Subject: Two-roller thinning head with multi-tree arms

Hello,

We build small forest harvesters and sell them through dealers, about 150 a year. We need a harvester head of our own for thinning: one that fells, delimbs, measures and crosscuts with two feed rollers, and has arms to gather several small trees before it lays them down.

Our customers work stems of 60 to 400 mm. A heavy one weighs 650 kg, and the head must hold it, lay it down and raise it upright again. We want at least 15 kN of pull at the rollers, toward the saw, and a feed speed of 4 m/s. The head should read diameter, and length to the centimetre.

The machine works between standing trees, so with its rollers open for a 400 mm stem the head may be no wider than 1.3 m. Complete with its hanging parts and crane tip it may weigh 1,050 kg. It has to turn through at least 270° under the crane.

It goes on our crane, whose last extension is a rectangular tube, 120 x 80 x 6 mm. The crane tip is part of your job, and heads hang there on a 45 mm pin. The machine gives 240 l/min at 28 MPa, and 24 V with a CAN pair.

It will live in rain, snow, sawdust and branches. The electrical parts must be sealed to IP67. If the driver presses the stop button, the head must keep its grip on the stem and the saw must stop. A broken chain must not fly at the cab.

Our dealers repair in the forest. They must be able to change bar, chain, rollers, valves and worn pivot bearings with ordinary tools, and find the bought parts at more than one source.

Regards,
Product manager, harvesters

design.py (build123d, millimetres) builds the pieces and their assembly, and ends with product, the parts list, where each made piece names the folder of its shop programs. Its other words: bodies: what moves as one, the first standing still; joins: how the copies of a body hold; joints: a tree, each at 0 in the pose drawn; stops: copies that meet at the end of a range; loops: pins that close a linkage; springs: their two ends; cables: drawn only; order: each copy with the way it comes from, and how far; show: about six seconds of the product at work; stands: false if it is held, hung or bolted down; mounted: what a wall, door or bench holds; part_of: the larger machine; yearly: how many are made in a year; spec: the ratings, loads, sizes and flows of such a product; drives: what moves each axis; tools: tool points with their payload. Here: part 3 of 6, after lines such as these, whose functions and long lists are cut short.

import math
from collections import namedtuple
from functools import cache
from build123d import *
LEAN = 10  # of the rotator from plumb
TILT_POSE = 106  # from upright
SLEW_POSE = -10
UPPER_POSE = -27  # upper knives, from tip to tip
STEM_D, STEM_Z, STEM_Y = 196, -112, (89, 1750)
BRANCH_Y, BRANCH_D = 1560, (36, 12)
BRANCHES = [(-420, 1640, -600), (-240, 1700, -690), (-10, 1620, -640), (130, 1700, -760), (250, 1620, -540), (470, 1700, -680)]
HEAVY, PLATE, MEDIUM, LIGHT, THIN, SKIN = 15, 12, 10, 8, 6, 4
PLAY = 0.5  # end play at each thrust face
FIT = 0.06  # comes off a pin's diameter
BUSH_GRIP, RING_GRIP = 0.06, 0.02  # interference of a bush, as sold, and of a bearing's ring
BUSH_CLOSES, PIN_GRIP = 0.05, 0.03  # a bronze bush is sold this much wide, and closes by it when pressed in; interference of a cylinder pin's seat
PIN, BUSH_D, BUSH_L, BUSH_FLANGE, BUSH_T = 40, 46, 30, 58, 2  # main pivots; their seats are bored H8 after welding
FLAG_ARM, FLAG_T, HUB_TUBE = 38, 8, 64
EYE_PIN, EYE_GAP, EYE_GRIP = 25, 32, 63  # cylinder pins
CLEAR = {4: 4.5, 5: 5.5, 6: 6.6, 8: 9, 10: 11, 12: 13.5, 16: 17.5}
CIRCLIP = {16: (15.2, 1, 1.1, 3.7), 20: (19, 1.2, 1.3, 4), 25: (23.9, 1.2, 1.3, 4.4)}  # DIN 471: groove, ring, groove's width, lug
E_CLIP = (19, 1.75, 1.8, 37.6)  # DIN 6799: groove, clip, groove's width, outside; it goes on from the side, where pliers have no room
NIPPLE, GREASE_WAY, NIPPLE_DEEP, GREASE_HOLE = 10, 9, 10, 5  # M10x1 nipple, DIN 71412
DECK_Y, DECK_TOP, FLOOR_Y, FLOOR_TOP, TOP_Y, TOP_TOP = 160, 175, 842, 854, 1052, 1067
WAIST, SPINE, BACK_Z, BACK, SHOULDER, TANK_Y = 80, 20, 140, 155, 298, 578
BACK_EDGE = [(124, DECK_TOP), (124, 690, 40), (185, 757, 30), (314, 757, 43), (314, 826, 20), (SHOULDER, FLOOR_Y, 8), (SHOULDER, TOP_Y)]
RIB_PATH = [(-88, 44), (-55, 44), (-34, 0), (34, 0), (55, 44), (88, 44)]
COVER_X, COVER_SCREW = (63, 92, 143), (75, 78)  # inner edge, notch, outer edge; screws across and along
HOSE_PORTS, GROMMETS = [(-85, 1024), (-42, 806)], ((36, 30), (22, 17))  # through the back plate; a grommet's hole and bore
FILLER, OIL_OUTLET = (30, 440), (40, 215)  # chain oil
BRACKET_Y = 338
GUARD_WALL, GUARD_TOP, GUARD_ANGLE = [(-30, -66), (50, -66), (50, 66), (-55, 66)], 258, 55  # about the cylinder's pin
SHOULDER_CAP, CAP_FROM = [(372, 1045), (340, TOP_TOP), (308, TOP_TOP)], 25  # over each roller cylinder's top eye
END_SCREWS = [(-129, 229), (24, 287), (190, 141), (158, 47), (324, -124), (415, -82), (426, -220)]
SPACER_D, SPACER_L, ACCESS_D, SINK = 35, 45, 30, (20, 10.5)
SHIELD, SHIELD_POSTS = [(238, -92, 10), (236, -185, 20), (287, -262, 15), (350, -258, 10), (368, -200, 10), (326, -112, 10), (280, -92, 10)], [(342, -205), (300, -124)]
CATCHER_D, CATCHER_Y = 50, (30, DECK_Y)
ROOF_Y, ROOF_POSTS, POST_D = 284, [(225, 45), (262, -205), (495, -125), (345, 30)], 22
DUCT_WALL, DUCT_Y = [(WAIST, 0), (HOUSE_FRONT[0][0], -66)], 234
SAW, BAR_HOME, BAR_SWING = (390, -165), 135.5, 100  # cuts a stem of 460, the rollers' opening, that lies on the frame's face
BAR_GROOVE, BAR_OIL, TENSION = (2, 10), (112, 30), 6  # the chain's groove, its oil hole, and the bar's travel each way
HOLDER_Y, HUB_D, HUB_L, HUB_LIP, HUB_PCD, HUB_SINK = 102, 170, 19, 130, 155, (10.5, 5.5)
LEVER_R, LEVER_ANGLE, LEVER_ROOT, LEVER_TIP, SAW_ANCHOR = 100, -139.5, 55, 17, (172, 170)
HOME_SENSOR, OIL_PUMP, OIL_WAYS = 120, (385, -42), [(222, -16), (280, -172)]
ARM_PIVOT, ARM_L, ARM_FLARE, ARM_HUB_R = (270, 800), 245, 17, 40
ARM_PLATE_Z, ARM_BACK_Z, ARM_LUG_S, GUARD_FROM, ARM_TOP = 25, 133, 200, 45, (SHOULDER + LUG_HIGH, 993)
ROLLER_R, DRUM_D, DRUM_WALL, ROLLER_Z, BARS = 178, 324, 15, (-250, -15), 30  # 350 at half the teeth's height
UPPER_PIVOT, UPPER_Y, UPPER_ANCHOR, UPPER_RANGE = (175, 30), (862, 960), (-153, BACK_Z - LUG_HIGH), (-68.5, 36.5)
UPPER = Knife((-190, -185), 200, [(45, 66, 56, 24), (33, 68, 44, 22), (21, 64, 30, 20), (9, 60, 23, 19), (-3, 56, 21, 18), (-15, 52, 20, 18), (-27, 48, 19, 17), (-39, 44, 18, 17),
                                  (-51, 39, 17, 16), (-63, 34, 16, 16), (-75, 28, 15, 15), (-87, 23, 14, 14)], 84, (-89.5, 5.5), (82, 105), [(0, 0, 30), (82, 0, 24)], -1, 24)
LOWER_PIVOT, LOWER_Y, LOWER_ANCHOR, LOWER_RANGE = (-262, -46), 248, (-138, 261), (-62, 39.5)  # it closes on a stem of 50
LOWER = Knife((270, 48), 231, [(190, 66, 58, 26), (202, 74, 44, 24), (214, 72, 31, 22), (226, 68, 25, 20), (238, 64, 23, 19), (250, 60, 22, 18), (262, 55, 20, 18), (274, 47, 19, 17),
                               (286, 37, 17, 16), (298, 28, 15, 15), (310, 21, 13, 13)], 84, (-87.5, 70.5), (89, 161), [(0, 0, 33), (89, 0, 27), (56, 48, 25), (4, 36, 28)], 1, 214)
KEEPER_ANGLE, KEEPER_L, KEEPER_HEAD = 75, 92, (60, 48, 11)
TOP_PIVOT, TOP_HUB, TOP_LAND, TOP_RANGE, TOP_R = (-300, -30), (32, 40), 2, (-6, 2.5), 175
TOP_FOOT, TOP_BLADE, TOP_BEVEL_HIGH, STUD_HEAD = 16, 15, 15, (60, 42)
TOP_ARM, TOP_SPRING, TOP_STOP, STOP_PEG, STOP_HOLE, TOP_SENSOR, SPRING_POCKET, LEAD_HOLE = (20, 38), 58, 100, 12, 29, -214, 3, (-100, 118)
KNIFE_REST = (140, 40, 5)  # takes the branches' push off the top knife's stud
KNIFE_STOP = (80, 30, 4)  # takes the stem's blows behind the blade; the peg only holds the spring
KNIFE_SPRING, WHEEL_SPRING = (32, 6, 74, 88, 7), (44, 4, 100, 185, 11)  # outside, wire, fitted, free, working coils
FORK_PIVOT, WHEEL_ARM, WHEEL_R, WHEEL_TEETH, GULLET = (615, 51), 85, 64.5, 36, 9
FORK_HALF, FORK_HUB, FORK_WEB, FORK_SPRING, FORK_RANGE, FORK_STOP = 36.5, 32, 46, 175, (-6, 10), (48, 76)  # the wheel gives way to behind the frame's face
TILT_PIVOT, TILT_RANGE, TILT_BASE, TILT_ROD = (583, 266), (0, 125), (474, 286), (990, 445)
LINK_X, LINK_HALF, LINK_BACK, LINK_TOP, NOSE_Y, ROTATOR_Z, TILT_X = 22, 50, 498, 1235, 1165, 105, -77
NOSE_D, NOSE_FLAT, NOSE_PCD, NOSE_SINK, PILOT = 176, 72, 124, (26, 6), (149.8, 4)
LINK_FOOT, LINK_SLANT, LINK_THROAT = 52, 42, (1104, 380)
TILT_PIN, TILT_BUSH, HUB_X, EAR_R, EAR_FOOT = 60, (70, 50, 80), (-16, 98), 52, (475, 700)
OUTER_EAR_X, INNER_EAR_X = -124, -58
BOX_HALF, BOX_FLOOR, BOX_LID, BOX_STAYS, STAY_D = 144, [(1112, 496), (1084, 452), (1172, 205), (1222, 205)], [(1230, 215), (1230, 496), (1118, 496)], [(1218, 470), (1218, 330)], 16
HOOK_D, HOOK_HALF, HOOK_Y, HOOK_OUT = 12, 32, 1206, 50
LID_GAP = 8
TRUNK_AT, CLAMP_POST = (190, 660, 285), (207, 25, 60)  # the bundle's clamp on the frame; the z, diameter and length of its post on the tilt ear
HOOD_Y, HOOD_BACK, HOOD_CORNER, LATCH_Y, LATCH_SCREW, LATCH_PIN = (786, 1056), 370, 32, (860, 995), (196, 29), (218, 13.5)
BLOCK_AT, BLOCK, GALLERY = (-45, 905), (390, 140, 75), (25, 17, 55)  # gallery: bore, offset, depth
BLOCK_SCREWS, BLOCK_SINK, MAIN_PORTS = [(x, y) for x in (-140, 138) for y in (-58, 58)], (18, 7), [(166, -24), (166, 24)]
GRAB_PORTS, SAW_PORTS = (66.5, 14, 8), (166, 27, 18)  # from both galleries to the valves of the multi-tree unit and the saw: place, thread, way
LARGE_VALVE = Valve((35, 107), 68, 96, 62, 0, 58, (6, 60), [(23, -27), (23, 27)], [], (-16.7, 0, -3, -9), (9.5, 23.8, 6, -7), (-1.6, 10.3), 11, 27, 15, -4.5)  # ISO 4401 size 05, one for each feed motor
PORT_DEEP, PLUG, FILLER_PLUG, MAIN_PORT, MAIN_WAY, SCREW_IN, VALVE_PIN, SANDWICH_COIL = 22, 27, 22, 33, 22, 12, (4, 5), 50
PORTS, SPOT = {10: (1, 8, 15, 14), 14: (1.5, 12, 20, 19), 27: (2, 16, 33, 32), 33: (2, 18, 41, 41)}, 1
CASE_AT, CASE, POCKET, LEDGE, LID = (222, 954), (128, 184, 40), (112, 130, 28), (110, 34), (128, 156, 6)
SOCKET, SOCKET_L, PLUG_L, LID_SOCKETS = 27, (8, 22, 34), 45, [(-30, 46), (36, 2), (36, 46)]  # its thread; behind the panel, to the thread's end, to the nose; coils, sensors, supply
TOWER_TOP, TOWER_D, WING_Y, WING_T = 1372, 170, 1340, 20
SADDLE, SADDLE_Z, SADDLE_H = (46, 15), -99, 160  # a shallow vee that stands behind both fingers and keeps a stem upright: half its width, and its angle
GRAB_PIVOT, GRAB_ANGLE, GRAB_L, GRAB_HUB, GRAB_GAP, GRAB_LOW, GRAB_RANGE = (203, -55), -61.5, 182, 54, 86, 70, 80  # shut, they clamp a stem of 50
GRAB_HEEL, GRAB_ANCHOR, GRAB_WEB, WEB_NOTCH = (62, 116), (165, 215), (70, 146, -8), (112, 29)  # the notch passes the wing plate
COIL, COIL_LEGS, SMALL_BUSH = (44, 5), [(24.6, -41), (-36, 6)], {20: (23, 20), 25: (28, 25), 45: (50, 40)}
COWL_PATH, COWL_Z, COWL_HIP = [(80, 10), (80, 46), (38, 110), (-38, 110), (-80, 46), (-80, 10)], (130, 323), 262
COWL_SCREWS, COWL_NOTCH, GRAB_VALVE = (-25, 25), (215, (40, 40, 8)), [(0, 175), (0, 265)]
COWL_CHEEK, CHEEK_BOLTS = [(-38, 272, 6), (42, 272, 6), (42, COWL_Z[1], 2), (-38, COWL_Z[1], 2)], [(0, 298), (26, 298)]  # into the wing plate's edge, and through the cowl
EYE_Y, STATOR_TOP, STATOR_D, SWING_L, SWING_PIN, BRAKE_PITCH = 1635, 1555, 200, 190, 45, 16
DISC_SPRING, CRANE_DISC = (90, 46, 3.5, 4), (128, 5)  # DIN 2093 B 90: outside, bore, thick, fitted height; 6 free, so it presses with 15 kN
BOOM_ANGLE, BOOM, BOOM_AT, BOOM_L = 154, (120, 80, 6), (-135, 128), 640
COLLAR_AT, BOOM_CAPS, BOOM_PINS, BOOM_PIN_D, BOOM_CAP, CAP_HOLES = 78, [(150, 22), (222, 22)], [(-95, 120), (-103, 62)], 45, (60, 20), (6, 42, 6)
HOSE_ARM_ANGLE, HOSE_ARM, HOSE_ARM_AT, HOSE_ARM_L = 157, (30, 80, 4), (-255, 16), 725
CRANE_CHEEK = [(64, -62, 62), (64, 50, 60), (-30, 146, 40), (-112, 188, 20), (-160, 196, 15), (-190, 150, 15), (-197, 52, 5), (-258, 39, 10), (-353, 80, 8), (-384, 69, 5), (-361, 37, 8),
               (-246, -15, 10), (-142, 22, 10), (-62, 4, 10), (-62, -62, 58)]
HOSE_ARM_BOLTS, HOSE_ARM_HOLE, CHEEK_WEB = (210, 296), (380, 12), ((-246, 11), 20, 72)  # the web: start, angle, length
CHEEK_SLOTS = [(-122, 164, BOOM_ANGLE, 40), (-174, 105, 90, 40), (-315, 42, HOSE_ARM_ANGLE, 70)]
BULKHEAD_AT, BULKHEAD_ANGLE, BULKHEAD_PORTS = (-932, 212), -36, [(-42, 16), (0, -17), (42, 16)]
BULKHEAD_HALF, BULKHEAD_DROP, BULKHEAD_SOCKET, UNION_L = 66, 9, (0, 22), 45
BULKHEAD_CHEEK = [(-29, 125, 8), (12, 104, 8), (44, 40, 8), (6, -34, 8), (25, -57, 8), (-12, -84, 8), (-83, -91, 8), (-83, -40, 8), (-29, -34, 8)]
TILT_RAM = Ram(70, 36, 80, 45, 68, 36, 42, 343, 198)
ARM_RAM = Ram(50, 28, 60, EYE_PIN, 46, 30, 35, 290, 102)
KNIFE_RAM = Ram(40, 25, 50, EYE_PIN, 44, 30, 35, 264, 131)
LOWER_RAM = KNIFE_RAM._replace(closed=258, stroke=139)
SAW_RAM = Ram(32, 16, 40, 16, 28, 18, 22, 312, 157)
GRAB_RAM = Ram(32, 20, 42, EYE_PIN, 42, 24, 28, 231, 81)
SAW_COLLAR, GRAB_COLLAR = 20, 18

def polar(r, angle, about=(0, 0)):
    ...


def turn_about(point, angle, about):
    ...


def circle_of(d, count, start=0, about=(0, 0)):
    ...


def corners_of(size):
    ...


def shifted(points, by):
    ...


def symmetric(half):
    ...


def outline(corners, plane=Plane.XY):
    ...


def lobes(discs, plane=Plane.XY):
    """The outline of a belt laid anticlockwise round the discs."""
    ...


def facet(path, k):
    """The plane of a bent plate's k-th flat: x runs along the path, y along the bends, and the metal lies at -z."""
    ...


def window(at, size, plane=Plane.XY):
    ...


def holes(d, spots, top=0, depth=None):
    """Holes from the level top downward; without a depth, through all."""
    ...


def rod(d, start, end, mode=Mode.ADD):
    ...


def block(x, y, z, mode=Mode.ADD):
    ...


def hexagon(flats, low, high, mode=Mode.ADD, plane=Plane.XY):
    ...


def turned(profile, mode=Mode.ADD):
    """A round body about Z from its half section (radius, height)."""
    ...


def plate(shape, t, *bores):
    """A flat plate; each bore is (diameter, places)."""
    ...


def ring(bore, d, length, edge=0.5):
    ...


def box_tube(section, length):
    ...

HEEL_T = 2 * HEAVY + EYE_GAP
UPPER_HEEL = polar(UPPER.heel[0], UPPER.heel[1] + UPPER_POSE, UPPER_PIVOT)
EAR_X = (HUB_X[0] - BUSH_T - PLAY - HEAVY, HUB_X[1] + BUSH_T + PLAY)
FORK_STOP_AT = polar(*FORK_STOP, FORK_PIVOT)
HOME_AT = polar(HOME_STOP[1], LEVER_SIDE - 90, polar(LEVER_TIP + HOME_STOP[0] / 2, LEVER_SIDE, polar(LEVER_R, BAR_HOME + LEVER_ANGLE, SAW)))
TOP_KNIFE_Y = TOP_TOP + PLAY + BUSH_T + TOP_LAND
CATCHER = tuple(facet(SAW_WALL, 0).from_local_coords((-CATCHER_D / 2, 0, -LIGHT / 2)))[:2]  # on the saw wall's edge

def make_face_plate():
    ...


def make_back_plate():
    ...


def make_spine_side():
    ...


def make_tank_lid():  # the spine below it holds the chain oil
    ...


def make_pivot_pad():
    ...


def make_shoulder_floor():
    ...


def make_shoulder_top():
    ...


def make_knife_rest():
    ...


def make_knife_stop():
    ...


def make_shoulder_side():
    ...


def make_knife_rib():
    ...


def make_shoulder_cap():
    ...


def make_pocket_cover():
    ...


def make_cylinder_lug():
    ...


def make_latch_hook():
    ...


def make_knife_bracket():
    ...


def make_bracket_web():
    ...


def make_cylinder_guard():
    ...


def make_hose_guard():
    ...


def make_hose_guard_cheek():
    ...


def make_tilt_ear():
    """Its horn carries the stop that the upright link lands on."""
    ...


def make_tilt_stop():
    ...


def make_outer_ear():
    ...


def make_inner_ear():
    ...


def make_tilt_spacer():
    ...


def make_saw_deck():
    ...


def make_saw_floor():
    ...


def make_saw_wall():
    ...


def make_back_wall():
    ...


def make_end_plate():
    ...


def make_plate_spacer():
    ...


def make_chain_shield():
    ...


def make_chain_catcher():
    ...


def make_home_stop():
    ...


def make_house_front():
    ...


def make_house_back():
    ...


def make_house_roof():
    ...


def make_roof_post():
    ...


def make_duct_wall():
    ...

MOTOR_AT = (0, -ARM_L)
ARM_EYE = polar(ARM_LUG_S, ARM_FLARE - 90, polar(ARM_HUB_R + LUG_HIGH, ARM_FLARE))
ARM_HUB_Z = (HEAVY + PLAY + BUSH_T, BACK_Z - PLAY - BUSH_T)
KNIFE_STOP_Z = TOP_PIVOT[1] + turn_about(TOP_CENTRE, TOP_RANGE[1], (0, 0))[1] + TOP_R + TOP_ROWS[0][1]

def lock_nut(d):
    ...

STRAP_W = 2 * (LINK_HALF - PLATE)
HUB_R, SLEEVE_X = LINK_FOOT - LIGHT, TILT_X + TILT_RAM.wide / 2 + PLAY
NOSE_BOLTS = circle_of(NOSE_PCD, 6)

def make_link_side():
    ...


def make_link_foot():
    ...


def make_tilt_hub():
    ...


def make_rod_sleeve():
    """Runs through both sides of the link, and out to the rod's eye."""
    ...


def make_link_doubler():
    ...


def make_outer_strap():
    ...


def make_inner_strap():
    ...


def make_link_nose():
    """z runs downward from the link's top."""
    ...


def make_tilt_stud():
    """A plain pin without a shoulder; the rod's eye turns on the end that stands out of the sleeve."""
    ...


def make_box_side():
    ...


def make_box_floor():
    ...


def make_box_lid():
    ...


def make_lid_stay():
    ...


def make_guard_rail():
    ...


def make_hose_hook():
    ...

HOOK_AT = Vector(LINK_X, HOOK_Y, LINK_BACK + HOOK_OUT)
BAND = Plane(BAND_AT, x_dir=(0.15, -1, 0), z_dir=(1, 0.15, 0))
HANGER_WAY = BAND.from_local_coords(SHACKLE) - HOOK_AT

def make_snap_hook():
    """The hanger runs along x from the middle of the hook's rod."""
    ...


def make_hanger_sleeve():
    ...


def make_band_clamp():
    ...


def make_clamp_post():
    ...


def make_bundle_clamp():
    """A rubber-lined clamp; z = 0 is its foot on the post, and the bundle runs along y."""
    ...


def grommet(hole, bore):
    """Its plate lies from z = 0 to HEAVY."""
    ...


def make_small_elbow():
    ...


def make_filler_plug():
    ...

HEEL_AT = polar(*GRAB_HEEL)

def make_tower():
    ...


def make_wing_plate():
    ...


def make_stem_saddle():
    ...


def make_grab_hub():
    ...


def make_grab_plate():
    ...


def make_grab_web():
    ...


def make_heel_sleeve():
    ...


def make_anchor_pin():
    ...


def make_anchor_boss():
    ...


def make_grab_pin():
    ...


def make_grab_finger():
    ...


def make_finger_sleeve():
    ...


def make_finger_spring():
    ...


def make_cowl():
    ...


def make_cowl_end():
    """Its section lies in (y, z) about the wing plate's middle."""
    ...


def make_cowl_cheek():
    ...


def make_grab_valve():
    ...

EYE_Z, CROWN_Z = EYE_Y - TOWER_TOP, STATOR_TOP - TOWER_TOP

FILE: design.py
EYE_HALF = BOOM[1] / 2 + PLATE
FORK_GAP = EYE_HALF + CRANE_DISC[1] + DISC_SPRING[3]


def make_rotator_shaft():
    pilot, rise = PILOT
    with BuildPart() as piece:
        turned([(0, -rise), (pilot / 2 - 1, -rise), (pilot / 2, 1 - rise), (pilot / 2, 0), (NOSE_D / 2, 0), (NOSE_D / 2, 20), (45, 20), (45, 50), (70, 50), (70, 130), (0, 130)])
        holes(16, NOSE_BOLTS, 20, 20 + rise)
    return piece.part


def make_rotator_housing():
    """Vane motor with its own thrust bearing; the swing link hangs between its cheeks."""
    r = STATOR_D / 2
    with BuildPart() as piece:
        turned([(45.1, 24), (r - 8, 24), (r, 34), (r, 78), (r - 18, 82), (r - 18, 138), (r, 140), (r, CROWN_Z - 5), (r - 5, CROWN_Z), (0, CROWN_Z), (0, 130.2), (70.1, 130.2), (70.1, 49.8), (45.1, 49.8)])
        for spot in circle_of(STATOR_D - 18, 12, 15):
            rod(11, (*spot, 76), (*spot, 142))  # tie bolts
            hexagon(8, CROWN_Z - 8, CROWN_Z, Mode.SUBTRACT, Plane((*spot, 0)))  # and their sunk heads
        for s in (-1, 1):
            extrude(lobes([(0, EYE_Z, 52), (-42, CROWN_Z - 14, 14), (42, CROWN_Z - 14, 14)], Plane.YZ.offset(s * 84)), s * 20)
            extrude(lobes([(0, EYE_Z, 46), (-58, CROWN_Z - 2, 0), (58, CROWN_Z - 2, 0)], Plane.YZ.offset(s * 42)), s * 18)
            block((-42, 42), (s * 62.5, s * 78), (CROWN_Z - 2, CROWN_Z + 12))  # keys the brake plates
        extrude(lobes([(0, EYE_Z, 46), (-38, EYE_Z - 38, 8), (38, EYE_Z - 38, 8)], Plane.YZ.offset(104)), 5)  # a rim shields the pin's head
        extrude(lobes([(0, EYE_Z, 39), (-34, EYE_Z - 34, 5), (34, EYE_Z - 34, 5)], Plane.YZ.offset(104)), 5, mode=Mode.SUBTRACT)
        rod(SWING_PIN + 0.1, (-r - 10, 0, EYE_Z), (r + 10, 0, EYE_Z), Mode.SUBTRACT)
    return piece.part


def make_swing_link():
    """Two crossed forks; the lower pin lies along x."""
    front = symmetric([(82, -48), (82, 48, 40), (56, 118, 60), (55, SWING_L + 55, 54)])
    side = symmetric([(48, -48, 47), (48, 30, 60), (88, 100, 30), (88, SWING_L + 55)])
    with BuildPart() as piece:
        extrude(outline(front, Plane.XZ), 90, both=True)
        extrude(outline(side, Plane.YZ), 90, both=True, mode=Mode.INTERSECT)
        extrude(outline(symmetric([(61, -60), (61, 58, 20), (30, 80, 10)]), Plane.XZ), 90, both=True, mode=Mode.SUBTRACT)
        extrude(outline(symmetric([(FORK_GAP, 116, 12), (FORK_GAP, 300)]), Plane.YZ), 90, both=True, mode=Mode.SUBTRACT)
        for v in (-1, 1):
            rod(32, (0, v * 80, 104), (0, v * 95, 104), Mode.SUBTRACT)  # lightening dimple
        rod(SWING_PIN + 0.1, (-90, 0, 0), (90, 0, 0), Mode.SUBTRACT)
        rod(SWING_PIN + 0.1, (0, -90, SWING_L), (0, 90, SWING_L), Mode.SUBTRACT)
    return piece.part


def brake_plate(tail, half):
    return plate(lobes([(0, 0, 62), (-half, -tail, 0), (half, -tail, 0)]), PLATE, (SWING_PIN + 0.4, [(0, 0)]))


@cache
def make_rotator_brake_plate():
    return brake_plate(EYE_Z - CROWN_Z, 62)


@cache
def make_link_brake_plate():
    return brake_plate(80, 50)


@cache
def make_brake_lining():
    return ring(SWING_PIN + 0.4, 110, BRAKE_PITCH - PLATE, 0)


@cache
def make_brake_spring():
    outside, bore, t, high = DISC_SPRING
    with BuildPart() as piece:
        turned([(bore / 2, high - t), (outside / 2, 0), (outside / 2, t), (bore / 2, high)])
    return piece.part


def swing_pin(span):
    """Its cap and screw keep it in its fork; disc springs squeeze the brake."""
    r = (SWING_PIN - FIT) / 2
    with BuildPart() as piece:
        turned([(0, -7), (32, -7), (34, -5), (34, 0), (r, 0), (r, span - 2), (r - 1, span - 1), (0, span - 1)])
        holes(12, [(0, 0)], span, 30)
        turned([(9, -7), (22, -7), (22, -5), (9, -5)], Mode.SUBTRACT)
        hexagon(10, -7, -2, Mode.SUBTRACT)  # holds it while the cap's screw is tightened
    return piece.part


def make_lower_swing_pin():
    return swing_pin(208)


def make_upper_swing_pin():
    return swing_pin(176)


@cache
def make_swing_cap():
    with BuildPart() as piece:
        extrude(lobes([(0, 0, 34), (-26, -34, 8), (26, -34, 8)]), 6)
        holes(52, [(0, 0)], 6, 1)
        holes(CLEAR[12], [(0, 0)])
    return piece.part


@cache
def make_crane_cheek():
    with BuildPart() as piece:
        extrude(outline(CRANE_CHEEK), PLATE)
        holes(HUB_TUBE + 0.2, [(0, 0)])
        holes(BOOM_PIN_D + 0.2, BOOM_PINS)
        with BuildSketch():
            for u, v, angle, length in CHEEK_SLOTS:
                with Locations((u, v)):
                    SlotOverall(length, 16, rotation=angle)
        extrude(amount=PLATE, mode=Mode.SUBTRACT)
    return piece.part


@cache
def make_boom_pin():  # carries a chain sheave of the crane's extension
    return ring(22, BOOM_PIN_D, BOOM[1] + 2 * PLATE + 16, 1)


def make_boom_collar():
    with BuildPart() as piece:
        extrude(window((0, 0), (BOOM[0] + 30, BOOM[1] + 60, 12)), HEAVY)
        extrude(window((0, 0), (BOOM[0] + 0.2, BOOM[1] + 0.2, 2 * BOOM[2])), HEAVY, mode=Mode.SUBTRACT)
    return piece.part


@cache
def make_boom_cap():  # holds a slide pad of the extension
    with BuildPart() as piece:
        rod(BOOM_CAP[0], (0, 0, 0), (0, 0, BOOM_CAP[1]))
        holes(CAP_HOLES[0], circle_of(CAP_HOLES[1], 3), BOOM_CAP[1], CAP_HOLES[2])
    return piece.part


def make_crane_eye():
    return ring(SMALL_BUSH[SWING_PIN][0], HUB_TUBE, 2 * EYE_HALF, 1)


@cache
def make_crane_disc():
    return ring(SWING_PIN + 0.4, *CRANE_DISC, 0)


def make_boom_end():
    return box_tube(BOOM, BOOM_L)


def make_hose_arm():
    _, wide, wall = HOSE_ARM
    with BuildPart() as piece:
        add(box_tube(HOSE_ARM, HOSE_ARM_L))
        holes(8, [(u, 0) for u in HOSE_ARM_BOLTS], wide / 2, 2 * wall)
        holes(HOSE_ARM_HOLE[1], [(HOSE_ARM_HOLE[0], 0)], wide / 2, 2 * wall)
    return piece.part


def make_cheek_web():
    return plate(outline([(0, 0), (CHEEK_WEB[2], 0), (CHEEK_WEB[2], BOOM[1]), (0, BOOM[1])]), THIN)


@cache
def make_bulkhead_cheek():
    return plate(outline(BULKHEAD_CHEEK), THIN)


def make_bulkhead():
    """The crane's pipes end here, and the head's hoses begin."""
    half = BOOM[1] / 2
    return plate(outline(symmetric([(BULKHEAD_HALF, -half), (BULKHEAD_HALF, half)])), HEAVY, (MAIN_PORT + 0.5, BULKHEAD_PORTS), (SOCKET + 0.3, [BULKHEAD_SOCKET]))


@cache
def make_main_adaptor():
    """Goes through the bulkhead; the hoses seal in the cones of its two ends."""
    with BuildPart() as piece:
        rod(MAIN_PORT, (0, 0, -UNION_L), (0, 0, 12 + MAIN_PORT))
        hexagon(PORTS[MAIN_PORT][3], 0, 10)
        holes(MAIN_WAY, [(0, 0)])
    return piece.part


def make_stem():
    root, (thick, thin) = Vector(0, BRANCH_Y, STEM_Z), BRANCH_D
    with BuildPart() as piece:
        rod(STEM_D, (0, STEM_Y[0], STEM_Z), (0, STEM_Y[1], STEM_Z))
        for tip in BRANCHES:
            with Locations(Plane(root, z_dir=Vector(tip) - root)):
                Cone(thick / 2, thin / 2 - 1, (Vector(tip) - root).length, align=(Align.CENTER, Align.CENTER, Align.MIN))
            with Locations(tip):
                Sphere(thin / 2)
    return piece.part


# ---------------------------------------------------------------- cylinders, drawn shut along x from the base's pin

def ram_eye(ram, at, way, neck):
    """A bushed eye, with its grease nipple at the outer end."""
    extrude(lobes([(at, 0, ram.eye / 2), neck], Plane.XY.offset(-ram.wide / 2)), ram.wide)
    tip = at - way * (ram.eye / 2 + 8)
    rod(5, (at, 0, 0), (tip, 0, 0))
    rod(8, (at, 0, 0), (tip + way * 5, 0, 0))
    holes(ram.pin + 0.1, [(at, 0)])


def ram_ports(ram):
    return ram.neck + 14, ram.neck + ram.stroke + 26


def ram_barrel(ram, ports, guard=None, bolts=()):
    """ports: the way that they face; guard: the box that covers its pipes; bolts: the guard's, as place and way."""
    base, front = ram.neck + 10, ram.closed - ram.neck
    with BuildPart() as piece:
        rod(ram.tube, (ram.neck, 0, 0), (front, 0, 0))
        chamfer(piece.edges().filter_by(GeomType.CIRCLE), 3)
        seam = front - 0.4 * ram.tube  # of the screwed-in gland
        revolve(outline([(seam - 1, ram.tube / 2 + 0.5), (seam, ram.tube / 2 - 1), (seam + 1, ram.tube / 2 + 0.5)]), Axis.X, mode=Mode.SUBTRACT)
        if guard:
            block(*guard)
        for at, way in bolts:
            hexagon(13, 0, 5, plane=Plane(at, z_dir=way))
        ram_eye(ram, 0, 1, (ram.neck - 2, 0, ram.rod / 2))
        rod(ram.bore, (base, 0, 0), (base + ram.stroke + 20, 0, 0), Mode.SUBTRACT)
        rod(ram.rod + 0.1, (base, 0, 0), (front, 0, 0), Mode.SUBTRACT)
        for along in ram_ports(ram):
            rod(6, (along, 0, 0), Vector(along, 0, 0) + Vector(ports) * (ram.tube / 2 + 1), Mode.SUBTRACT)
    return piece.part


def ram_rod(ram):
    base = ram.neck + 10
    with BuildPart() as piece:
        rod(ram.bore - 0.1, (base, 0, 0), (base + 20, 0, 0))
        rod(ram.rod, (base, 0, 0), (ram.closed - ram.eye / 2 + 4, 0, 0))
        ram_eye(ram, ram.closed, -1, (ram.closed - ram.neck + ram.rod / 2 + 2, 0, ram.rod / 2 - 1))
    return piece.part


def make_tilt_barrel():
    return ram_barrel(TILT_RAM, (0, 1, 0), ((150, 280), (20, 62), (-24, 24)), [((along, 48, -24), (0, 0, -1)) for along in (165, 265)])


def make_tilt_rod():
    return ram_rod(TILT_RAM)


@cache
def make_arm_barrel():
    return ram_barrel(ARM_RAM, (0, 0, 1), ((40, 225), (-19, 19), (20, 62)), [((205, 19 * v, 46), (0, v, 0)) for v in (-1, 1)])


@cache
def make_arm_rod():
    return ram_rod(ARM_RAM)


@cache
def make_knife_barrel():
    return ram_barrel(KNIFE_RAM, (0, 0, -1))


@cache
def make_knife_rod():
    return ram_rod(KNIFE_RAM)


def make_lower_barrel():
    return ram_barrel(LOWER_RAM, (0, 0, -1))


def make_lower_rod():
    return ram_rod(LOWER_RAM)


def make_saw_barrel():
    return ram_barrel(SAW_RAM, (0, -1, 0))


def make_saw_rod():
    return ram_rod(SAW_RAM)


@cache
def make_grab_barrel():
    return ram_barrel(GRAB_RAM, (0, -1, 0), ((60, 180), (10, 40), (-19, 19)), [((150, 40, 0), (0, 1, 0))])


@cache
def make_grab_rod():
    return ram_rod(GRAB_RAM)


# ---------------------------------------------------------------- standard parts; a screw's head stands on z = 0

def shank(d, length):
    turned([(0, -length), (d / 2 - 0.6, -length), (d / 2, 0.6 - length), (d / 2, 0), (0, 0)])


@cache
def socket_screw(d, length):  # ISO 4762
    head, key = {3: (5.5, 2.5), 4: (7, 3), 5: (8.5, 4), 6: (10, 5), 8: (13, 6), 10: (16, 8), 12: (18, 10), 16: (24, 14)}[d]
    with BuildPart() as piece:
        shank(d, length)
        turned([(0, 0), (head / 2, 0), (head / 2, 0.9 * d), (head / 2 - 0.1 * d, d), (0, d)])
        hexagon(key, 0.45 * d, d, Mode.SUBTRACT)
    return piece.part


@cache
def hex_bolt(d, length):  # ISO 4017
    flats, high = {8: (13, 5.3), 10: (16, 6.4), 12: (18, 7.5)}[d]
    with BuildPart() as piece:
        shank(d, length)
        hexagon(flats, 0, high)
    return piece.part


@cache
def button_screw(d, length):  # ISO 7380
    head, high, key = {6: (10.5, 3.3, 4)}[d]
    with BuildPart() as piece:
        shank(d, length)
        turned([(0, 0), (head / 2, 0), (head / 2, 0.15 * high), (0.45 * head, 0.4 * high), (0.24 * head, high), (0, high)])
        hexagon(key, 0.4 * high, high, Mode.SUBTRACT)
    return piece.part


@cache
def hex_nut(d):  # ISO 4032
    flats, high = {6: (10, 5.2), 8: (13, 6.8)}[d]
    with BuildPart() as piece:
        hexagon(flats, 0, high)
        holes(d, [(0, 0)])
    return piece.part


@cache
def circlip(d):  # DIN 471
    groove, t, _, lug = CIRCLIP[d]
    with BuildPart() as piece:
        rod(groove + 1.5 * lug, (0, 0, 0), (0, 0, t))
        block((-lug * 1.3, lug * 1.3), (-groove / 2 - lug, -groove / 4), (0, t))
        holes(groove, [(0, 0)])
        block((-lug * 0.4, lug * 0.4), (-groove, 0), (0, t), Mode.SUBTRACT)
    return piece.part


def make_base_clip():  # DIN 6799; it opens toward +x
    groove, t, _, outside = E_CLIP
    with BuildPart() as piece:
        rod(outside, (0, 0, 0), (0, 0, t))
        holes(groove, [(0, 0)])
        extrude(outline([(0, -groove / 2 + 0.8), (6, -groove / 2 + 0.8), (outside / 2, -14), (outside / 2, 14), (6, groove / 2 - 0.8), (0, groove / 2 - 0.8)]), t, mode=Mode.SUBTRACT)
    return piece.part


def flanged_bush(pin, d, length, flange):
    """As sold; its flange lies under z = 0."""
    bore, r = (pin + BUSH_CLOSES) / 2, (d + BUSH_GRIP) / 2
    with BuildPart() as piece:
        turned([(bore, -BUSH_T), (flange / 2, -BUSH_T), (flange / 2, 0), (r, 0), (r, length - BUSH_T - 1), (r - 0.5, length - BUSH_T), (bore, length - BUSH_T)])
    return piece.part


@cache
def make_pivot_bush():
    return flanged_bush(PIN, BUSH_D, BUSH_L, BUSH_FLANGE)


@cache
def make_tilt_bush():
    return flanged_bush(TILT_PIN, *TILT_BUSH)


def wrapped_bush(d):
    outside, length = SMALL_BUSH[d]
    return ring(d, outside + BUSH_GRIP, length, 0.3)


def bearing_ring(size, outer):
    bore, d, wide = size
    split = bore + (d - bore) * (0.32 if bore < 50 else 0.5)
    return ring(split + 0.1, d, wide, 0.3) if outer else ring(bore, split, wide, 0.3)


@cache
def make_grease_nipple():  # DIN 71412 A
    with BuildPart() as piece:
        rod(NIPPLE, (0, 0, -5.5), (0, 0, 0))
        hexagon(11, 0, 3)
        turned([(0, 3), (3, 3), (2.4, 6.5), (3.25, 8), (2.2, 10.5), (0, 10.5)])
    return piece.part


# ---------------------------------------------------------------- places

X, Y, Z = Vector(1, 0, 0), Vector(0, 1, 0), Vector(0, 0, 1)
SIDES = (1, -1)  # first the saw motor's side


def face(z):
    return Pos(0, 0, z)


def cross(y):
    """Sketches in (x, z); the plate lies below that height."""
    return Pos(0, y, 0) * Rot(90, 0, 0)


def side(x):
    """Sketches in (y, z); the plate lies toward +x."""
    return Plane.YZ.offset(x).location


def pair(inner, t, middle=0):
    return [side(middle + inner), side(middle - inner - t)]


def aim(at, way):
    return Plane(at, z_dir=way).location


def flip(s, t):
    return Location() if s > 0 else Pos(0, 0, t) * Rot(0, 180, 0)


def ends(place, low, high):
    """Both ends of a hub, looking inward."""
    return [place * face(low), place * face(high) * Rot(180, 0, 0)]


def arm_angle(opening):
    return math.degrees(math.asin((opening / 2 + ROLLER_R - ARM_PIVOT[0]) / ARM_L))


Fitted = namedtuple("Fitted", "ram barrel rod eye out")


def fitted(ram, plane, base, eye):
    barrel = plane * Pos(*base) * Rot(0, 0, math.degrees(math.atan2(eye[1] - base[1], eye[0] - base[0])))
    out = math.dist(base, eye) - ram.closed
    return Fitted(ram, barrel, barrel * Pos(out, 0, 0), plane * Pos(*eye), out)


TILT_AT = Pos(0, *TILT_PIVOT)
HANG = BRANCH_D[1] / 2 - min((Rot(90 + LEAN - TILT_POSE, 0, 0) * TILT_AT.inverse() * Pos(tip)).position.Z for tip in BRANCHES)
LINK = Pos(0, 0, HANG) * Rot(90 + LEAN, 0, 0) * TILT_AT.inverse()
HEAD = LINK * TILT_AT * Rot(-TILT_POSE, 0, 0) * TILT_AT.inverse()
ROTOR = LINK * Pos(LINK_X, TOWER_TOP, ROTATOR_Z) * Rot(-90, 0, 0)
STATOR = ROTOR * Rot(0, 0, SLEW_POSE)
EYE = STATOR * face(EYE_Z)
SWING = EYE * Rot(-LEAN, 0, 0)
CRANE = SWING * face(SWING_L) * Rot(90, 0, 0)
BOOM_END = CRANE * Pos(*BOOM_AT) * Rot(0, 0, BOOM_ANGLE)
OUTRIGGER = CRANE * Pos(*HOSE_ARM_AT) * Rot(0, 0, HOSE_ARM_ANGLE)
BULKHEAD = CRANE * Pos(*BULKHEAD_AT) * Rot(0, 0, BULKHEAD_ANGLE) * Pos(0, -BULKHEAD_DROP) * side(0)
ARM_POSE = arm_angle(STEM_D + 0.4)
ARMS = [HEAD * Pos(s * ARM_PIVOT[0], ARM_PIVOT[1]) * Rot(0, 0, s * ARM_POSE) for s in SIDES]
ROLLERS = [arm * Pos(*MOTOR_AT) for arm in ARMS]

UPPERS = [HEAD * cross(y) * Pos(s * UPPER_PIVOT[0], UPPER_PIVOT[1]) * Rot(0, 0, s * UPPER_POSE) for s, y in zip(SIDES, UPPER_Y)]
LOWER_KNIFE = HEAD * cross(LOWER_Y) * Pos(*LOWER_PIVOT)
KEEPER = HEAD * cross(DECK_Y) * Pos(*LOWER_PIVOT) * Rot(0, 0, KEEPER_ANGLE)
TOP_KNIFE = HEAD * cross(TOP_KNIFE_Y) * Pos(*TOP_PIVOT)
TOP_SPRING_AT = (TOP_PIVOT[0] + TOP_SPRING, TOP_KNIFE_Y + TOP_ARM[1] / 2)
FORK = HEAD * side(0) * Pos(*FORK_PIVOT)
WHEEL = FORK * Pos(WHEEL_ARM, 0)
FORK_SPRING_AT = (0, FORK_PIVOT[0] + FORK_SPRING)
SPIGOTS = [HEAD * aim((*FORK_SPRING_AT, BACK_Z), -Z), HEAD * aim((*FORK_SPRING_AT, BACK_Z - WHEEL_SPRING[2]), Z)]
WING = LINK * Pos(LINK_X, WING_Y, ROTATOR_Z)
WINGS = [WING * Rot(0, 0, turn) * cross(0) for turn in (0, 180)]
GRABS = [wing * Pos(*GRAB_PIVOT) * Rot(0, 0, GRAB_ANGLE) for wing in WINGS]
FINGERS = [grab * Pos(GRAB_L, 0) for grab in GRABS]
GRAB_HIGH = GRAB_LOW - GRAB_GAP
MANIFOLD = HEAD * Pos(*BLOCK_AT, BACK)
COMPUTER = HEAD * Pos(*CASE_AT, BACK)
SOCKETS = [*[(COMPUTER * Pos(*at, CASE[2]), LID[2]) for at in LID_SOCKETS], (BULKHEAD * Pos(*BULKHEAD_SOCKET, -HEAVY), HEAVY)]  # and their panels' thickness
CLAMP = HEAD * Plane((EAR_X[1] + HEAVY, TRUNK_AT[1], CLAMP_POST[0]), x_dir=Z, z_dir=X).location
SLANT = Pos(*TILT_PIVOT) * Rot(0, 0, LINK_SLANT)
LATCHES = [HEAD * Plane((s * SHOULDER, y, 0), x_dir=Z, z_dir=X * s).location for s in SIDES for y in LATCH_Y]
HANGER = LINK * Plane(HOOK_AT, x_dir=HANGER_WAY, z_dir=HANGER_WAY.cross(X).cross(HANGER_WAY)).location


def saw(y):
    return HEAD * cross(y) * Pos(*SAW) * Rot(0, 0, BAR_HOME)


def guard(y):
    return HEAD * cross(y) * Pos(*LOWER_ANCHOR) * Rot(0, 0, GUARD_ANGLE)


TILT_FIT = fitted(TILT_RAM, HEAD * side(TILT_X), TILT_BASE, turn_about(TILT_ROD, TILT_POSE, TILT_PIVOT))
ARM_EYE_AT = shifted([turn_about(ARM_EYE, ARM_POSE, (0, 0))], ARM_PIVOT)[0]
ARM_FITS = [fitted(ARM_RAM, HEAD * face(ARM_PLATE_Z + HEEL_T / 2), (s * ARM_TOP[0], ARM_TOP[1]), (s * ARM_EYE_AT[0], ARM_EYE_AT[1])) for s in SIDES]
KNIFE_FITS = [*[fitted(KNIFE_RAM, HEAD * cross(y + HEEL_T / 2) * flip(s, 0), UPPER_ANCHOR, UPPER_HEEL) for s, y in zip(SIDES, UPPER_Y)],
              fitted(LOWER_RAM, HEAD * cross(LOWER_Y - HEEL_T / 2), LOWER_ANCHOR, polar(*LOWER.heel, LOWER_PIVOT))]
SAW_FIT = fitted(SAW_RAM, HEAD * cross((DECK_Y + HOLDER_Y) / 2), SAW_ANCHOR, polar(LEVER_R, BAR_HOME + LEVER_ANGLE, SAW))
GRAB_FITS = [fitted(GRAB_RAM, wing * face((GRAB_LOW + WING_T / 2) / 2), GRAB_ANCHOR, polar(GRAB_HEEL[0], GRAB_ANGLE + GRAB_HEEL[1], GRAB_PIVOT)) for wing in WINGS]

# Cylinder pins: roller cylinders from the front, the right knife's from below, the others from above
CYLINDER_PINS = [place * Rot(turn, 0, 0) * face(-EYE_GRIP / 2) for fit, turn in zip(ARM_FITS + KNIFE_FITS, (0, 0, 180, 180, 0)) for place in (fit.barrel, fit.eye)]
BASE_PIN = CYLINDER_PINS.pop(8) * Rot(0, 0, 180)
SAW_STUDS = [SAW_FIT.barrel * face(-SAW_COLLAR - SAW_RAM.wide / 2), SAW_FIT.eye * Rot(180, 0, 0) * face(-SAW_COLLAR - SAW_RAM.wide / 2)]
ANCHORS = [fit.barrel * face(-GRAB_COLLAR - GRAB_RAM.wide / 2) for fit in GRAB_FITS]
HEELS = [grab * Pos(*HEEL_AT) for grab in GRABS]
GRAB_PINS = [ends(place, GRAB_HIGH - PLATE, GRAB_LOW + PLATE)[k] for k, grab, finger in zip((1, 0), GRABS, FINGERS) for place in (grab, finger)]
HEEL_PINS = [ends(heel, GRAB_HIGH - PLATE, GRAB_LOW + PLATE)[k] for k, heel in zip((1, 0), HEELS)]
FORK_PINS = [HEAD * side(-WAIST) * Pos(*at) for at in (FORK_PIVOT, FORK_STOP_AT)]
# Flag pins: z = 0 is the flag's outer face, x points to its screw
FLAGS = [*[HEAD * Pos(s * ARM_PIVOT[0], ARM_PIVOT[1], -MEDIUM - FLAG_T) * Rot(0, 0, 90 + 90 * s) for s in SIDES],
         *[HEAD * cross(TOP_TOP + FLAG_T) * Pos(s * UPPER_PIVOT[0], UPPER_PIVOT[1]) * Rot(0, 0, 90 + 90 * s) for s in SIDES],
         HEAD * side(EAR_X[1] + HEAVY + FLAG_T) * Pos(*TILT_PIVOT) * Rot(0, 0, -90) * Rot(180, 0, 0),
         HEAD * side(OUTER_EAR_X - FLAG_T) * Pos(*TILT_BASE) * Rot(0, 0, -90),
         LINK * side(LINK_X + LINK_HALF + FLAG_T) * Pos(*TILT_ROD) * Rot(0, 180, 0)]
BUSHES = [*[end for arm in ARMS for end in ends(arm, *ARM_HUB_Z)], *[end for knife in UPPERS for end in ends(knife, *UPPER.hub)], *ends(LOWER_KNIFE, *LOWER.hub),
          TOP_KNIFE * face(TOP_LAND) * Rot(180, 0, 0)]
TILT_BUSHES = ends(LINK * side(0) * Pos(*TILT_PIVOT), *HUB_X)
PIN_ENDS = [HEAD * aim((LOWER_PIVOT[0], BRACKET_Y + HEAVY + PLAY, LOWER_PIVOT[1]), Y), HEAD * aim((TOP_PIVOT[0], TOP_KNIFE_Y + TOP_HUB[1] + PLAY, TOP_PIVOT[1]), Y),
            LINK * aim((TILT_X - TILT_RAM.wide / 2 - PLAY, *TILT_ROD), -X)]
SWING_PINS = [SWING * side(104) * Rot(0, 180, 0), CRANE * face(-88)]
SWING_CAPS = [SWING * side(-104) * Rot(0, 180, 0), CRANE * face(88)]
GRIP_BARS = [Rot(0, 0, 360 * k / BARS) * Plane((DRUM_D / 2, -way * MEDIUM / 2, ROLLER_Z[k % 2]), x_dir=Z * way, z_dir=Y * way).location for k in range(BARS) for way in [1 - 2 * (k % 2)]]
UP = Rot(180, 0, 0)
TOP_STUD = HEAD * aim((TOP_PIVOT[0], TOP_Y, TOP_PIVOT[1]), Y)
NIPPLES = [*[flag * (face(TOP_TOP + FLAG_T - FLOOR_Y) if k == 2 else UP) for k, flag in enumerate(FLAGS[:6])],  # the right knife's lies under the shoulder, by its hub
           TOP_STUD * face(-STUD_HEAD[1]) * UP]


def port(x, v, deep=PORT_DEEP):
    return MANIFOLD * Plane((x, v * (BLOCK[1] / 2 - SPOT), BLOCK[2] - deep), x_dir=Z, z_dir=Y * v).location


def ports(valve, v):
    return [port(x + valve.way_at, v) for x in valve.at]


LARGE_PORTS = {v: [*ports(LARGE_VALVE, v), port(SAW_PORTS[0], v, GALLERY[2])] for v in SIDES}
MAIN_ELBOWS = [MANIFOLD * Pos(*at, BLOCK[2] - SPOT) * Rot(0, 0, turn) for at, turn in zip(MAIN_PORTS, (-60, 0))]
OIL_ELBOW = saw(HOLDER_Y) * Pos(*BAR_OIL) * UP
SMALL_GROMMETS = [HEAD * Pos(*HOSE_PORTS[1], BACK_Z), HEAD * cross(TOP_Y) * Pos(*LEAD_HOLE) * UP, *[HEAD * cross(DECK_Y) * Pos(*at) * UP for at in OIL_WAYS]]
LATCH_SCREWS = [latch * Pos(LATCH_SCREW[0], v * LATCH_SCREW[1]) for latch in LATCHES for v in SIDES]
SENSOR_Z = TOP_PIVOT[1] + TOP_ARM[0] + 5  # the top knife's arm is 1 to 14 from the sensor's face


if __name__ == "__main__":
    assembly = Compound(children=[
        *[CRANE * face(z) * make_crane_cheek() for z in (BOOM[1] / 2, -BOOM[1] / 2 - PLATE)],  # Crane cheek
        CRANE * face(-EYE_HALF) * make_crane_eye(),  # Crane eye-1
        *[end * wrapped_bush(SWING_PIN) for end in ends(CRANE, PLAY - EYE_HALF, EYE_HALF - PLAY)],  # Crane bush
        *[CRANE * flip(s, 0) * face(EYE_HALF) * make_crane_disc() for s in SIDES],  # Crane disc
        BOOM_END * make_boom_end(),  # Boom end-1
        BOOM_END * side(COLLAR_AT) * make_boom_collar(),  # Boom collar-1
        *[BOOM_END * Pos(*at, BOOM[1] / 2) * make_boom_cap() for at in BOOM_CAPS],  # Boom cap
        *[CRANE * Pos(*at, -BOOM[1] / 2 - PLATE - 8) * make_boom_pin() for at in BOOM_PINS],  # Boom pin
        OUTRIGGER * make_hose_arm(),  # Hose arm-1
        *[OUTRIGGER * Pos(u, 0, BOOM[1] / 2) * hex_bolt(8, 12) for u in HOSE_ARM_BOLTS],  # Hose arm bolt
        CRANE * Pos(*CHEEK_WEB[0], -BOOM[1] / 2) * Rot(0, 0, CHEEK_WEB[1]) * Rot(90, 0, 0) * make_cheek_web(),  # Cheek web-1
        *[CRANE * Pos(*BULKHEAD_AT, z) * make_bulkhead_cheek() for z in (BOOM[1] / 2, -BOOM[1] / 2 - THIN)],  # Bulkhead cheek
        BULKHEAD * face(-HEAVY) * make_bulkhead(),  # Bulkhead-1
        *[BULKHEAD * Pos(*at) * make_main_adaptor() for at in BULKHEAD_PORTS],  # Main adaptor
        *[BULKHEAD * Pos(*at, -HEAVY) * UP * lock_nut(MAIN_PORT) for at in BULKHEAD_PORTS],  # Union nut
        SWING * make_swing_link(),  # Swing link-1
        *[SWING * side(x * BRAKE_PITCH - PLATE / 2) * Rot(0, 0, 180) * make_link_brake_plate() for x in (-1, 1)],  # Link brake plate
        *[EYE * side(x * BRAKE_PITCH - PLATE / 2) * make_rotator_brake_plate() for x in (-2, 0, 2)],  # Rotator brake plate
        *[EYE * side(x * BRAKE_PITCH + PLATE / 2) * make_brake_lining() for x in range(-2, 2)],  # Brake lining
        *[EYE * side(0) * flip(s, 0) * face(2 * BRAKE_PITCH + PLATE / 2) * make_brake_spring() for s in SIDES],  # Brake spring
        *[CRANE * flip(s, 0) * face(EYE_HALF + CRANE_DISC[1]) * make_brake_spring() for s in SIDES],  # Brake spring
        SWING_PINS[0] * make_lower_swing_pin(),  # Lower swing pin-1
        SWING_PINS[1] * make_upper_swing_pin(),  # Upper swing pin-1
        *[cap * make_swing_cap() for cap in SWING_CAPS],  # Swing cap
        *[cap * face(5) * socket_screw(12, 30) for cap in SWING_CAPS],  # Swing cap screw
        STATOR * make_rotator_housing(),  # Rotator housing-1
        ROTOR * make_rotator_shaft(),  # Rotator shaft-1

        *[LINK * place * make_link_side() for place in pair(STRAP_W / 2, PLATE, LINK_X)],  # Link side
        LINK * side(LINK_X - STRAP_W / 2) * make_outer_strap(),  # Outer strap-1
        LINK * side(LINK_X - STRAP_W / 2) * make_inner_strap(),  # Inner strap-1
        LINK * cross(LINK_TOP) * Pos(LINK_X, ROTATOR_Z) * make_link_nose(),  # Link nose-1
        *[LINK * place * SLANT * make_link_foot() for place in pair(STRAP_W / 2 - PLATE, PLATE, LINK_X)],  # Link foot
        LINK * side(HUB_X[0]) * Pos(*TILT_PIVOT) * make_tilt_hub(),  # Tilt hub-1
        *[bush * make_tilt_bush() for bush in TILT_BUSHES],  # Tilt bush
        LINK * side(SLEEVE_X) * Pos(*TILT_ROD) * make_rod_sleeve(),  # Rod sleeve-1
        LINK * side(LINK_X - LINK_HALF - THIN) * Pos(*TILT_ROD) * make_link_doubler(),  # Link doubler-1
        FLAGS[6] * make_tilt_stud(),  # Tilt stud-1
        *[LINK * place * make_box_floor() for place in pair(LINK_HALF, BOX_HALF - LINK_HALF, LINK_X)],  # Box floor
        *[LINK * place * make_box_side() for place in pair(BOX_HALF, THIN, LINK_X)],  # Box side
        *[LINK * place * make_box_lid() for place in pair(LINK_HALF + LID_GAP, BOX_HALF - LINK_HALF - 2 * LID_GAP, LINK_X)],  # Box lid
        *[LINK * aim((LINK_X + s * (LINK_HALF + PLAY), *at), X * s) * make_lid_stay() for s in SIDES for at in BOX_STAYS],  # Lid stay
        *[LINK * aim((LINK_X + s * (BOX_HALF + THIN), *at), X * s) * hex_bolt(8, 20) for s in SIDES for at in BOX_STAYS],  # Lid bolt
        LINK * Pos(LINK_X, 0, 0) * make_guard_rail(),  # Guard rail-1
        LINK * Pos(LINK_X, HOOK_Y, LINK_BACK) * make_hose_hook(),  # Hose hook-1
        HANGER * make_snap_hook(),  # Snap hook-1
        HANGER * make_hanger_sleeve(),  # Hanger sleeve-1
        LINK * BAND.location * make_band_clamp(),  # Band clamp-1
        *[LINK * cross(NOSE_Y + NOSE_SINK[1]) * Pos(LINK_X + u, ROTATOR_Z + v) * socket_screw(16, 220) for u, v in NOSE_BOLTS],  # Rotator bolt

        LINK * aim((LINK_X, LINK_TOP, ROTATOR_Z), Y) * make_tower(),  # Tower-1
        WING * cross(WING_T / 2) * make_wing_plate(),  # Wing plate-1
        WING * cross(SADDLE_H / 2) * make_stem_saddle(),  # Stem saddle-1
        *[grab * face(GRAB_HIGH + PLAY) * make_grab_hub() for grab in GRABS],  # Grab hub
        *[end * wrapped_bush(EYE_PIN) for grab in GRABS for end in ends(grab, GRAB_HIGH + PLAY, GRAB_LOW - PLAY)],  # Grab bush
        *[grab * face(z) * make_grab_plate() for grab in GRABS for z in (GRAB_LOW, GRAB_HIGH - PLATE)],  # Grab plate
        *[grab * Pos(0, GRAB_WEB[2], GRAB_HIGH) * Rot(90, 0, 0) * make_grab_web() for grab in GRABS],  # Grab web
        *[anchor * face(-WING_T) * make_anchor_pin() for anchor in ANCHORS],  # Anchor pin
        *[place * make_anchor_boss() for place in [*ANCHORS, *[heel * face(GRAB_LOW) * UP for heel in HEELS]]],  # Anchor boss
        *[heel * face(GRAB_HIGH) * make_heel_sleeve() for heel in HEELS],  # Heel sleeve
        *[pin * make_grab_pin() for pin in GRAB_PINS + HEEL_PINS],  # Grab pin
        *[pin * face(GRAB_GAP + 2 * PLATE + PLAY + 0.05) * circlip(25) for pin in GRAB_PINS],  # Circlip 25
        *[finger * face(GRAB_LOW - PLAY - HEAVY) * make_grab_finger() for finger in FINGERS],  # Grab finger
        *[finger * face(GRAB_HIGH) * make_finger_sleeve() for finger in FINGERS],  # Finger sleeve
        *[finger * face(GRAB_HIGH) * make_finger_spring() for finger in FINGERS],  # Finger spring
        *[fit.barrel * make_grab_barrel() for fit in GRAB_FITS],  # Grab barrel
        *[fit.rod * make_grab_rod() for fit in GRAB_FITS],  # Grab rod
        WING * face(COWL_Z[0]) * make_cowl(),  # Cowl-1
        WING * side(-COWL_PATH[0][0]) * make_cowl_end(),  # Cowl end-1
        *[WING * Pos(x, 0, COWL_Z[1] + SKIN) * hex_bolt(8, 16) for x in COWL_SCREWS],  # Cowl bolt
        *[WING * place * make_cowl_cheek() for place in pair(COWL_PATH[0][0], SKIN)],  # Cowl cheek
        *[WING * aim((s * (COWL_PATH[0][0] + SKIN), *at), X * s) * hex_bolt(8, 16) for s in SIDES for at in CHEEK_BOLTS],  # Cowl bolt
        *[WING * aim((s * (COWL_PATH[0][0] - SKIN), *CHEEK_BOLTS[1]), -X * s) * hex_nut(8) for s in SIDES],  # Cowl nut
        WING * cross(WING_T / 2) * Pos(0, (GRAB_VALVE[0][1] + GRAB_VALVE[1][1]) / 2) * UP * make_grab_valve(),  # Grab valve-1
        *[WING * cross(WING_T / 2 + 8) * Pos(*at) * UP * socket_screw(8, 20) for at in GRAB_VALVE],  # Grab valve screw

        HEAD * make_face_plate(),  # Face plate-1
        HEAD * face(BACK_Z) * make_back_plate(),  # Back plate-1
        *[HEAD * place * make_spine_side() for place in pair(WAIST - SPINE, SPINE)],  # Spine side
        HEAD * cross(TANK_Y) * make_tank_lid(),  # Tank lid-1
        *[HEAD * Pos(s * ARM_PIVOT[0], ARM_PIVOT[1], -MEDIUM) * flip(s, MEDIUM) * make_pivot_pad() for s in SIDES],  # Pivot pad
        HEAD * cross(FLOOR_TOP) * make_shoulder_floor(),  # Shoulder floor-1
        HEAD * cross(TOP_TOP) * make_shoulder_top(),  # Shoulder top-1
        HEAD * cross(TOP_TOP + SKIN) * Pos(0, KNIFE_REST[1] / 2) * make_knife_rest(),  # Knife rest-1
        HEAD * cross(TOP_TOP + SPINE) * Pos(0, KNIFE_STOP_Z + KNIFE_STOP[1] / 2) * make_knife_stop(),  # Knife stop-1
        *[HEAD * place * make_shoulder_side() for place in pair(SHOULDER - PLATE, PLATE)],  # Shoulder side
        *[HEAD * face(CAP_FROM) * flip(s, BACK - CAP_FROM) * make_shoulder_cap() for s in SIDES],  # Shoulder cap
        HEAD * cross(TOP_Y) * make_knife_rib(),  # Knife rib-1
        *[HEAD * Pos(0, (TOP_Y + FLOOR_TOP) / 2, RIB_PATH[0][1] - SKIN) * Rot(0, 0, turn) * make_pocket_cover() for turn in (0, 180)],  # Pocket cover
        *[HEAD * Pos(u, (TOP_Y + FLOOR_TOP) / 2 + v, RIB_PATH[0][1] - SKIN) * UP * button_screw(6, 10) for u, v in corners_of([2 * c for c in COVER_SCREW])],  # Cover screw
        *[HEAD * cross(y + up) * Pos(s * UPPER_ANCHOR[0], UPPER_ANCHOR[1]) * Rot(0, 0, 180) * make_cylinder_lug() for s, y in zip(SIDES, UPPER_Y) for up in (HEAVY, HEEL_T)],  # Cylinder lug
        *[HEAD * Pos(s * ARM_TOP[0], ARM_TOP[1], ARM_PLATE_Z + z) * Rot(0, 0, -90 * s) * make_cylinder_lug() for s in SIDES for z in (0, HEAVY + EYE_GAP)],  # Cylinder lug
        *[guard(LOWER_Y - down) * Rot(0, 0, 90) * make_cylinder_lug() for down in (0, HEAVY + EYE_GAP)],  # Cylinder lug
        *[HEAD * cross(y + 10) * Pos(s * SHOULDER, BACK_Z) * flip(s, 20) * make_latch_hook() for s in SIDES for y in LATCH_Y],  # Latch hook
        HEAD * cross(BRACKET_Y + HEAVY) * make_knife_bracket(),  # Knife bracket-1
        HEAD * cross(BRACKET_Y) * make_bracket_web(),  # Bracket web-1
        guard(GUARD_TOP) * make_cylinder_guard(),  # Cylinder guard-1
        HEAD * side(SKIN - BACK_EDGE[0][0]) * make_hose_guard(),  # Hose guard-1
        HEAD * side(-BACK_EDGE[0][0]) * make_hose_guard_cheek(),  # Hose guard cheek-1
        *[HEAD * side(x) * make_tilt_ear() for x in EAR_X],  # Tilt ear
        HEAD * side(0) * SLANT * Pos(0, -LINK_FOOT) * Rot(90, 0, 0) * make_tilt_stop(),  # Tilt stop-1
        HEAD * side(OUTER_EAR_X) * make_outer_ear(),  # Outer ear-1
        HEAD * side(INNER_EAR_X) * make_inner_ear(),  # Inner ear-1
        HEAD * side(OUTER_EAR_X + HEAVY + PLAY) * Pos(*TILT_BASE) * make_tilt_spacer(),  # Tilt spacer-1
        HEAD * Pos(*FILLER, BACK) * make_filler_plug(),  # Filler plug-1
        HEAD * Pos(*OIL_OUTLET, BACK) * make_small_elbow(),  # Small elbow-1
        HEAD * Pos(*HOSE_PORTS[0], BACK_Z) * grommet(*GROMMETS[0]),  # Large grommet-1
        *[place * grommet(*GROMMETS[1]) for place in SMALL_GROMMETS],  # Small grommet
        CLAMP * make_clamp_post(),  # Clamp post-1
        CLAMP * face(CLAMP_POST[2]) * make_bundle_clamp(),  # Bundle clamp-1
        CLAMP * face(CLAMP_POST[2] + THIN) * hex_bolt(10, 25),  # Clamp bolt-1

        HEAD * cross(DECK_TOP) * make_saw_deck(),  # Saw deck-1
        HEAD * cross(MEDIUM) * make_saw_floor(),  # Saw floor-1
        HEAD * cross(DECK_Y) * make_saw_wall(),  # Saw wall-1
        HEAD * cross(DECK_Y) * make_back_wall(),  # Back wall-1
        HEAD * cross(CATCHER_Y[1]) * Pos(*CATCHER) * make_chain_catcher(),  # Chain catcher-1
        HEAD * cross(DECK_Y) * Pos(*HOME_AT) * make_home_stop(),  # Home stop-1
        *[HEAD * cross(0) * Pos(*at) * make_plate_spacer() for at in END_SCREWS],  # Plate spacer
        *[HEAD * cross(MEDIUM + SPACER_L) * Pos(*at) * make_plate_spacer() for at in SHIELD_POSTS],  # Plate spacer
        HEAD * cross(MEDIUM + SPACER_L + THIN) * make_chain_shield(),  # Chain shield-1
        HEAD * cross(-SPACER_L) * make_end_plate(),  # End plate-1
        *[HEAD * cross(SINK[1] - SPACER_L - HEAVY) * Pos(*at) * socket_screw(10, 25) for at in END_SCREWS],  # End plate screw
        HEAD * cross(ROOF_Y) * make_house_front(),  # House front-1
        HEAD * cross(ROOF_Y) * make_house_back(),  # House back-1
        HEAD * cross(ROOF_Y + THIN) * make_house_roof(),  # House roof-1
        *[HEAD * cross(DECK_TOP) * Pos(*at) * UP * make_roof_post() for at in ROOF_POSTS],  # Roof post
        *[HEAD * cross(ROOF_Y + THIN) * Pos(*at) * UP * hex_bolt(10, 25) for at in ROOF_POSTS],  # Roof bolt
        HEAD * cross(DUCT_Y) * facet(DUCT_WALL, 0).location * face(-THIN) * make_duct_wall(),  # Duct wall-1
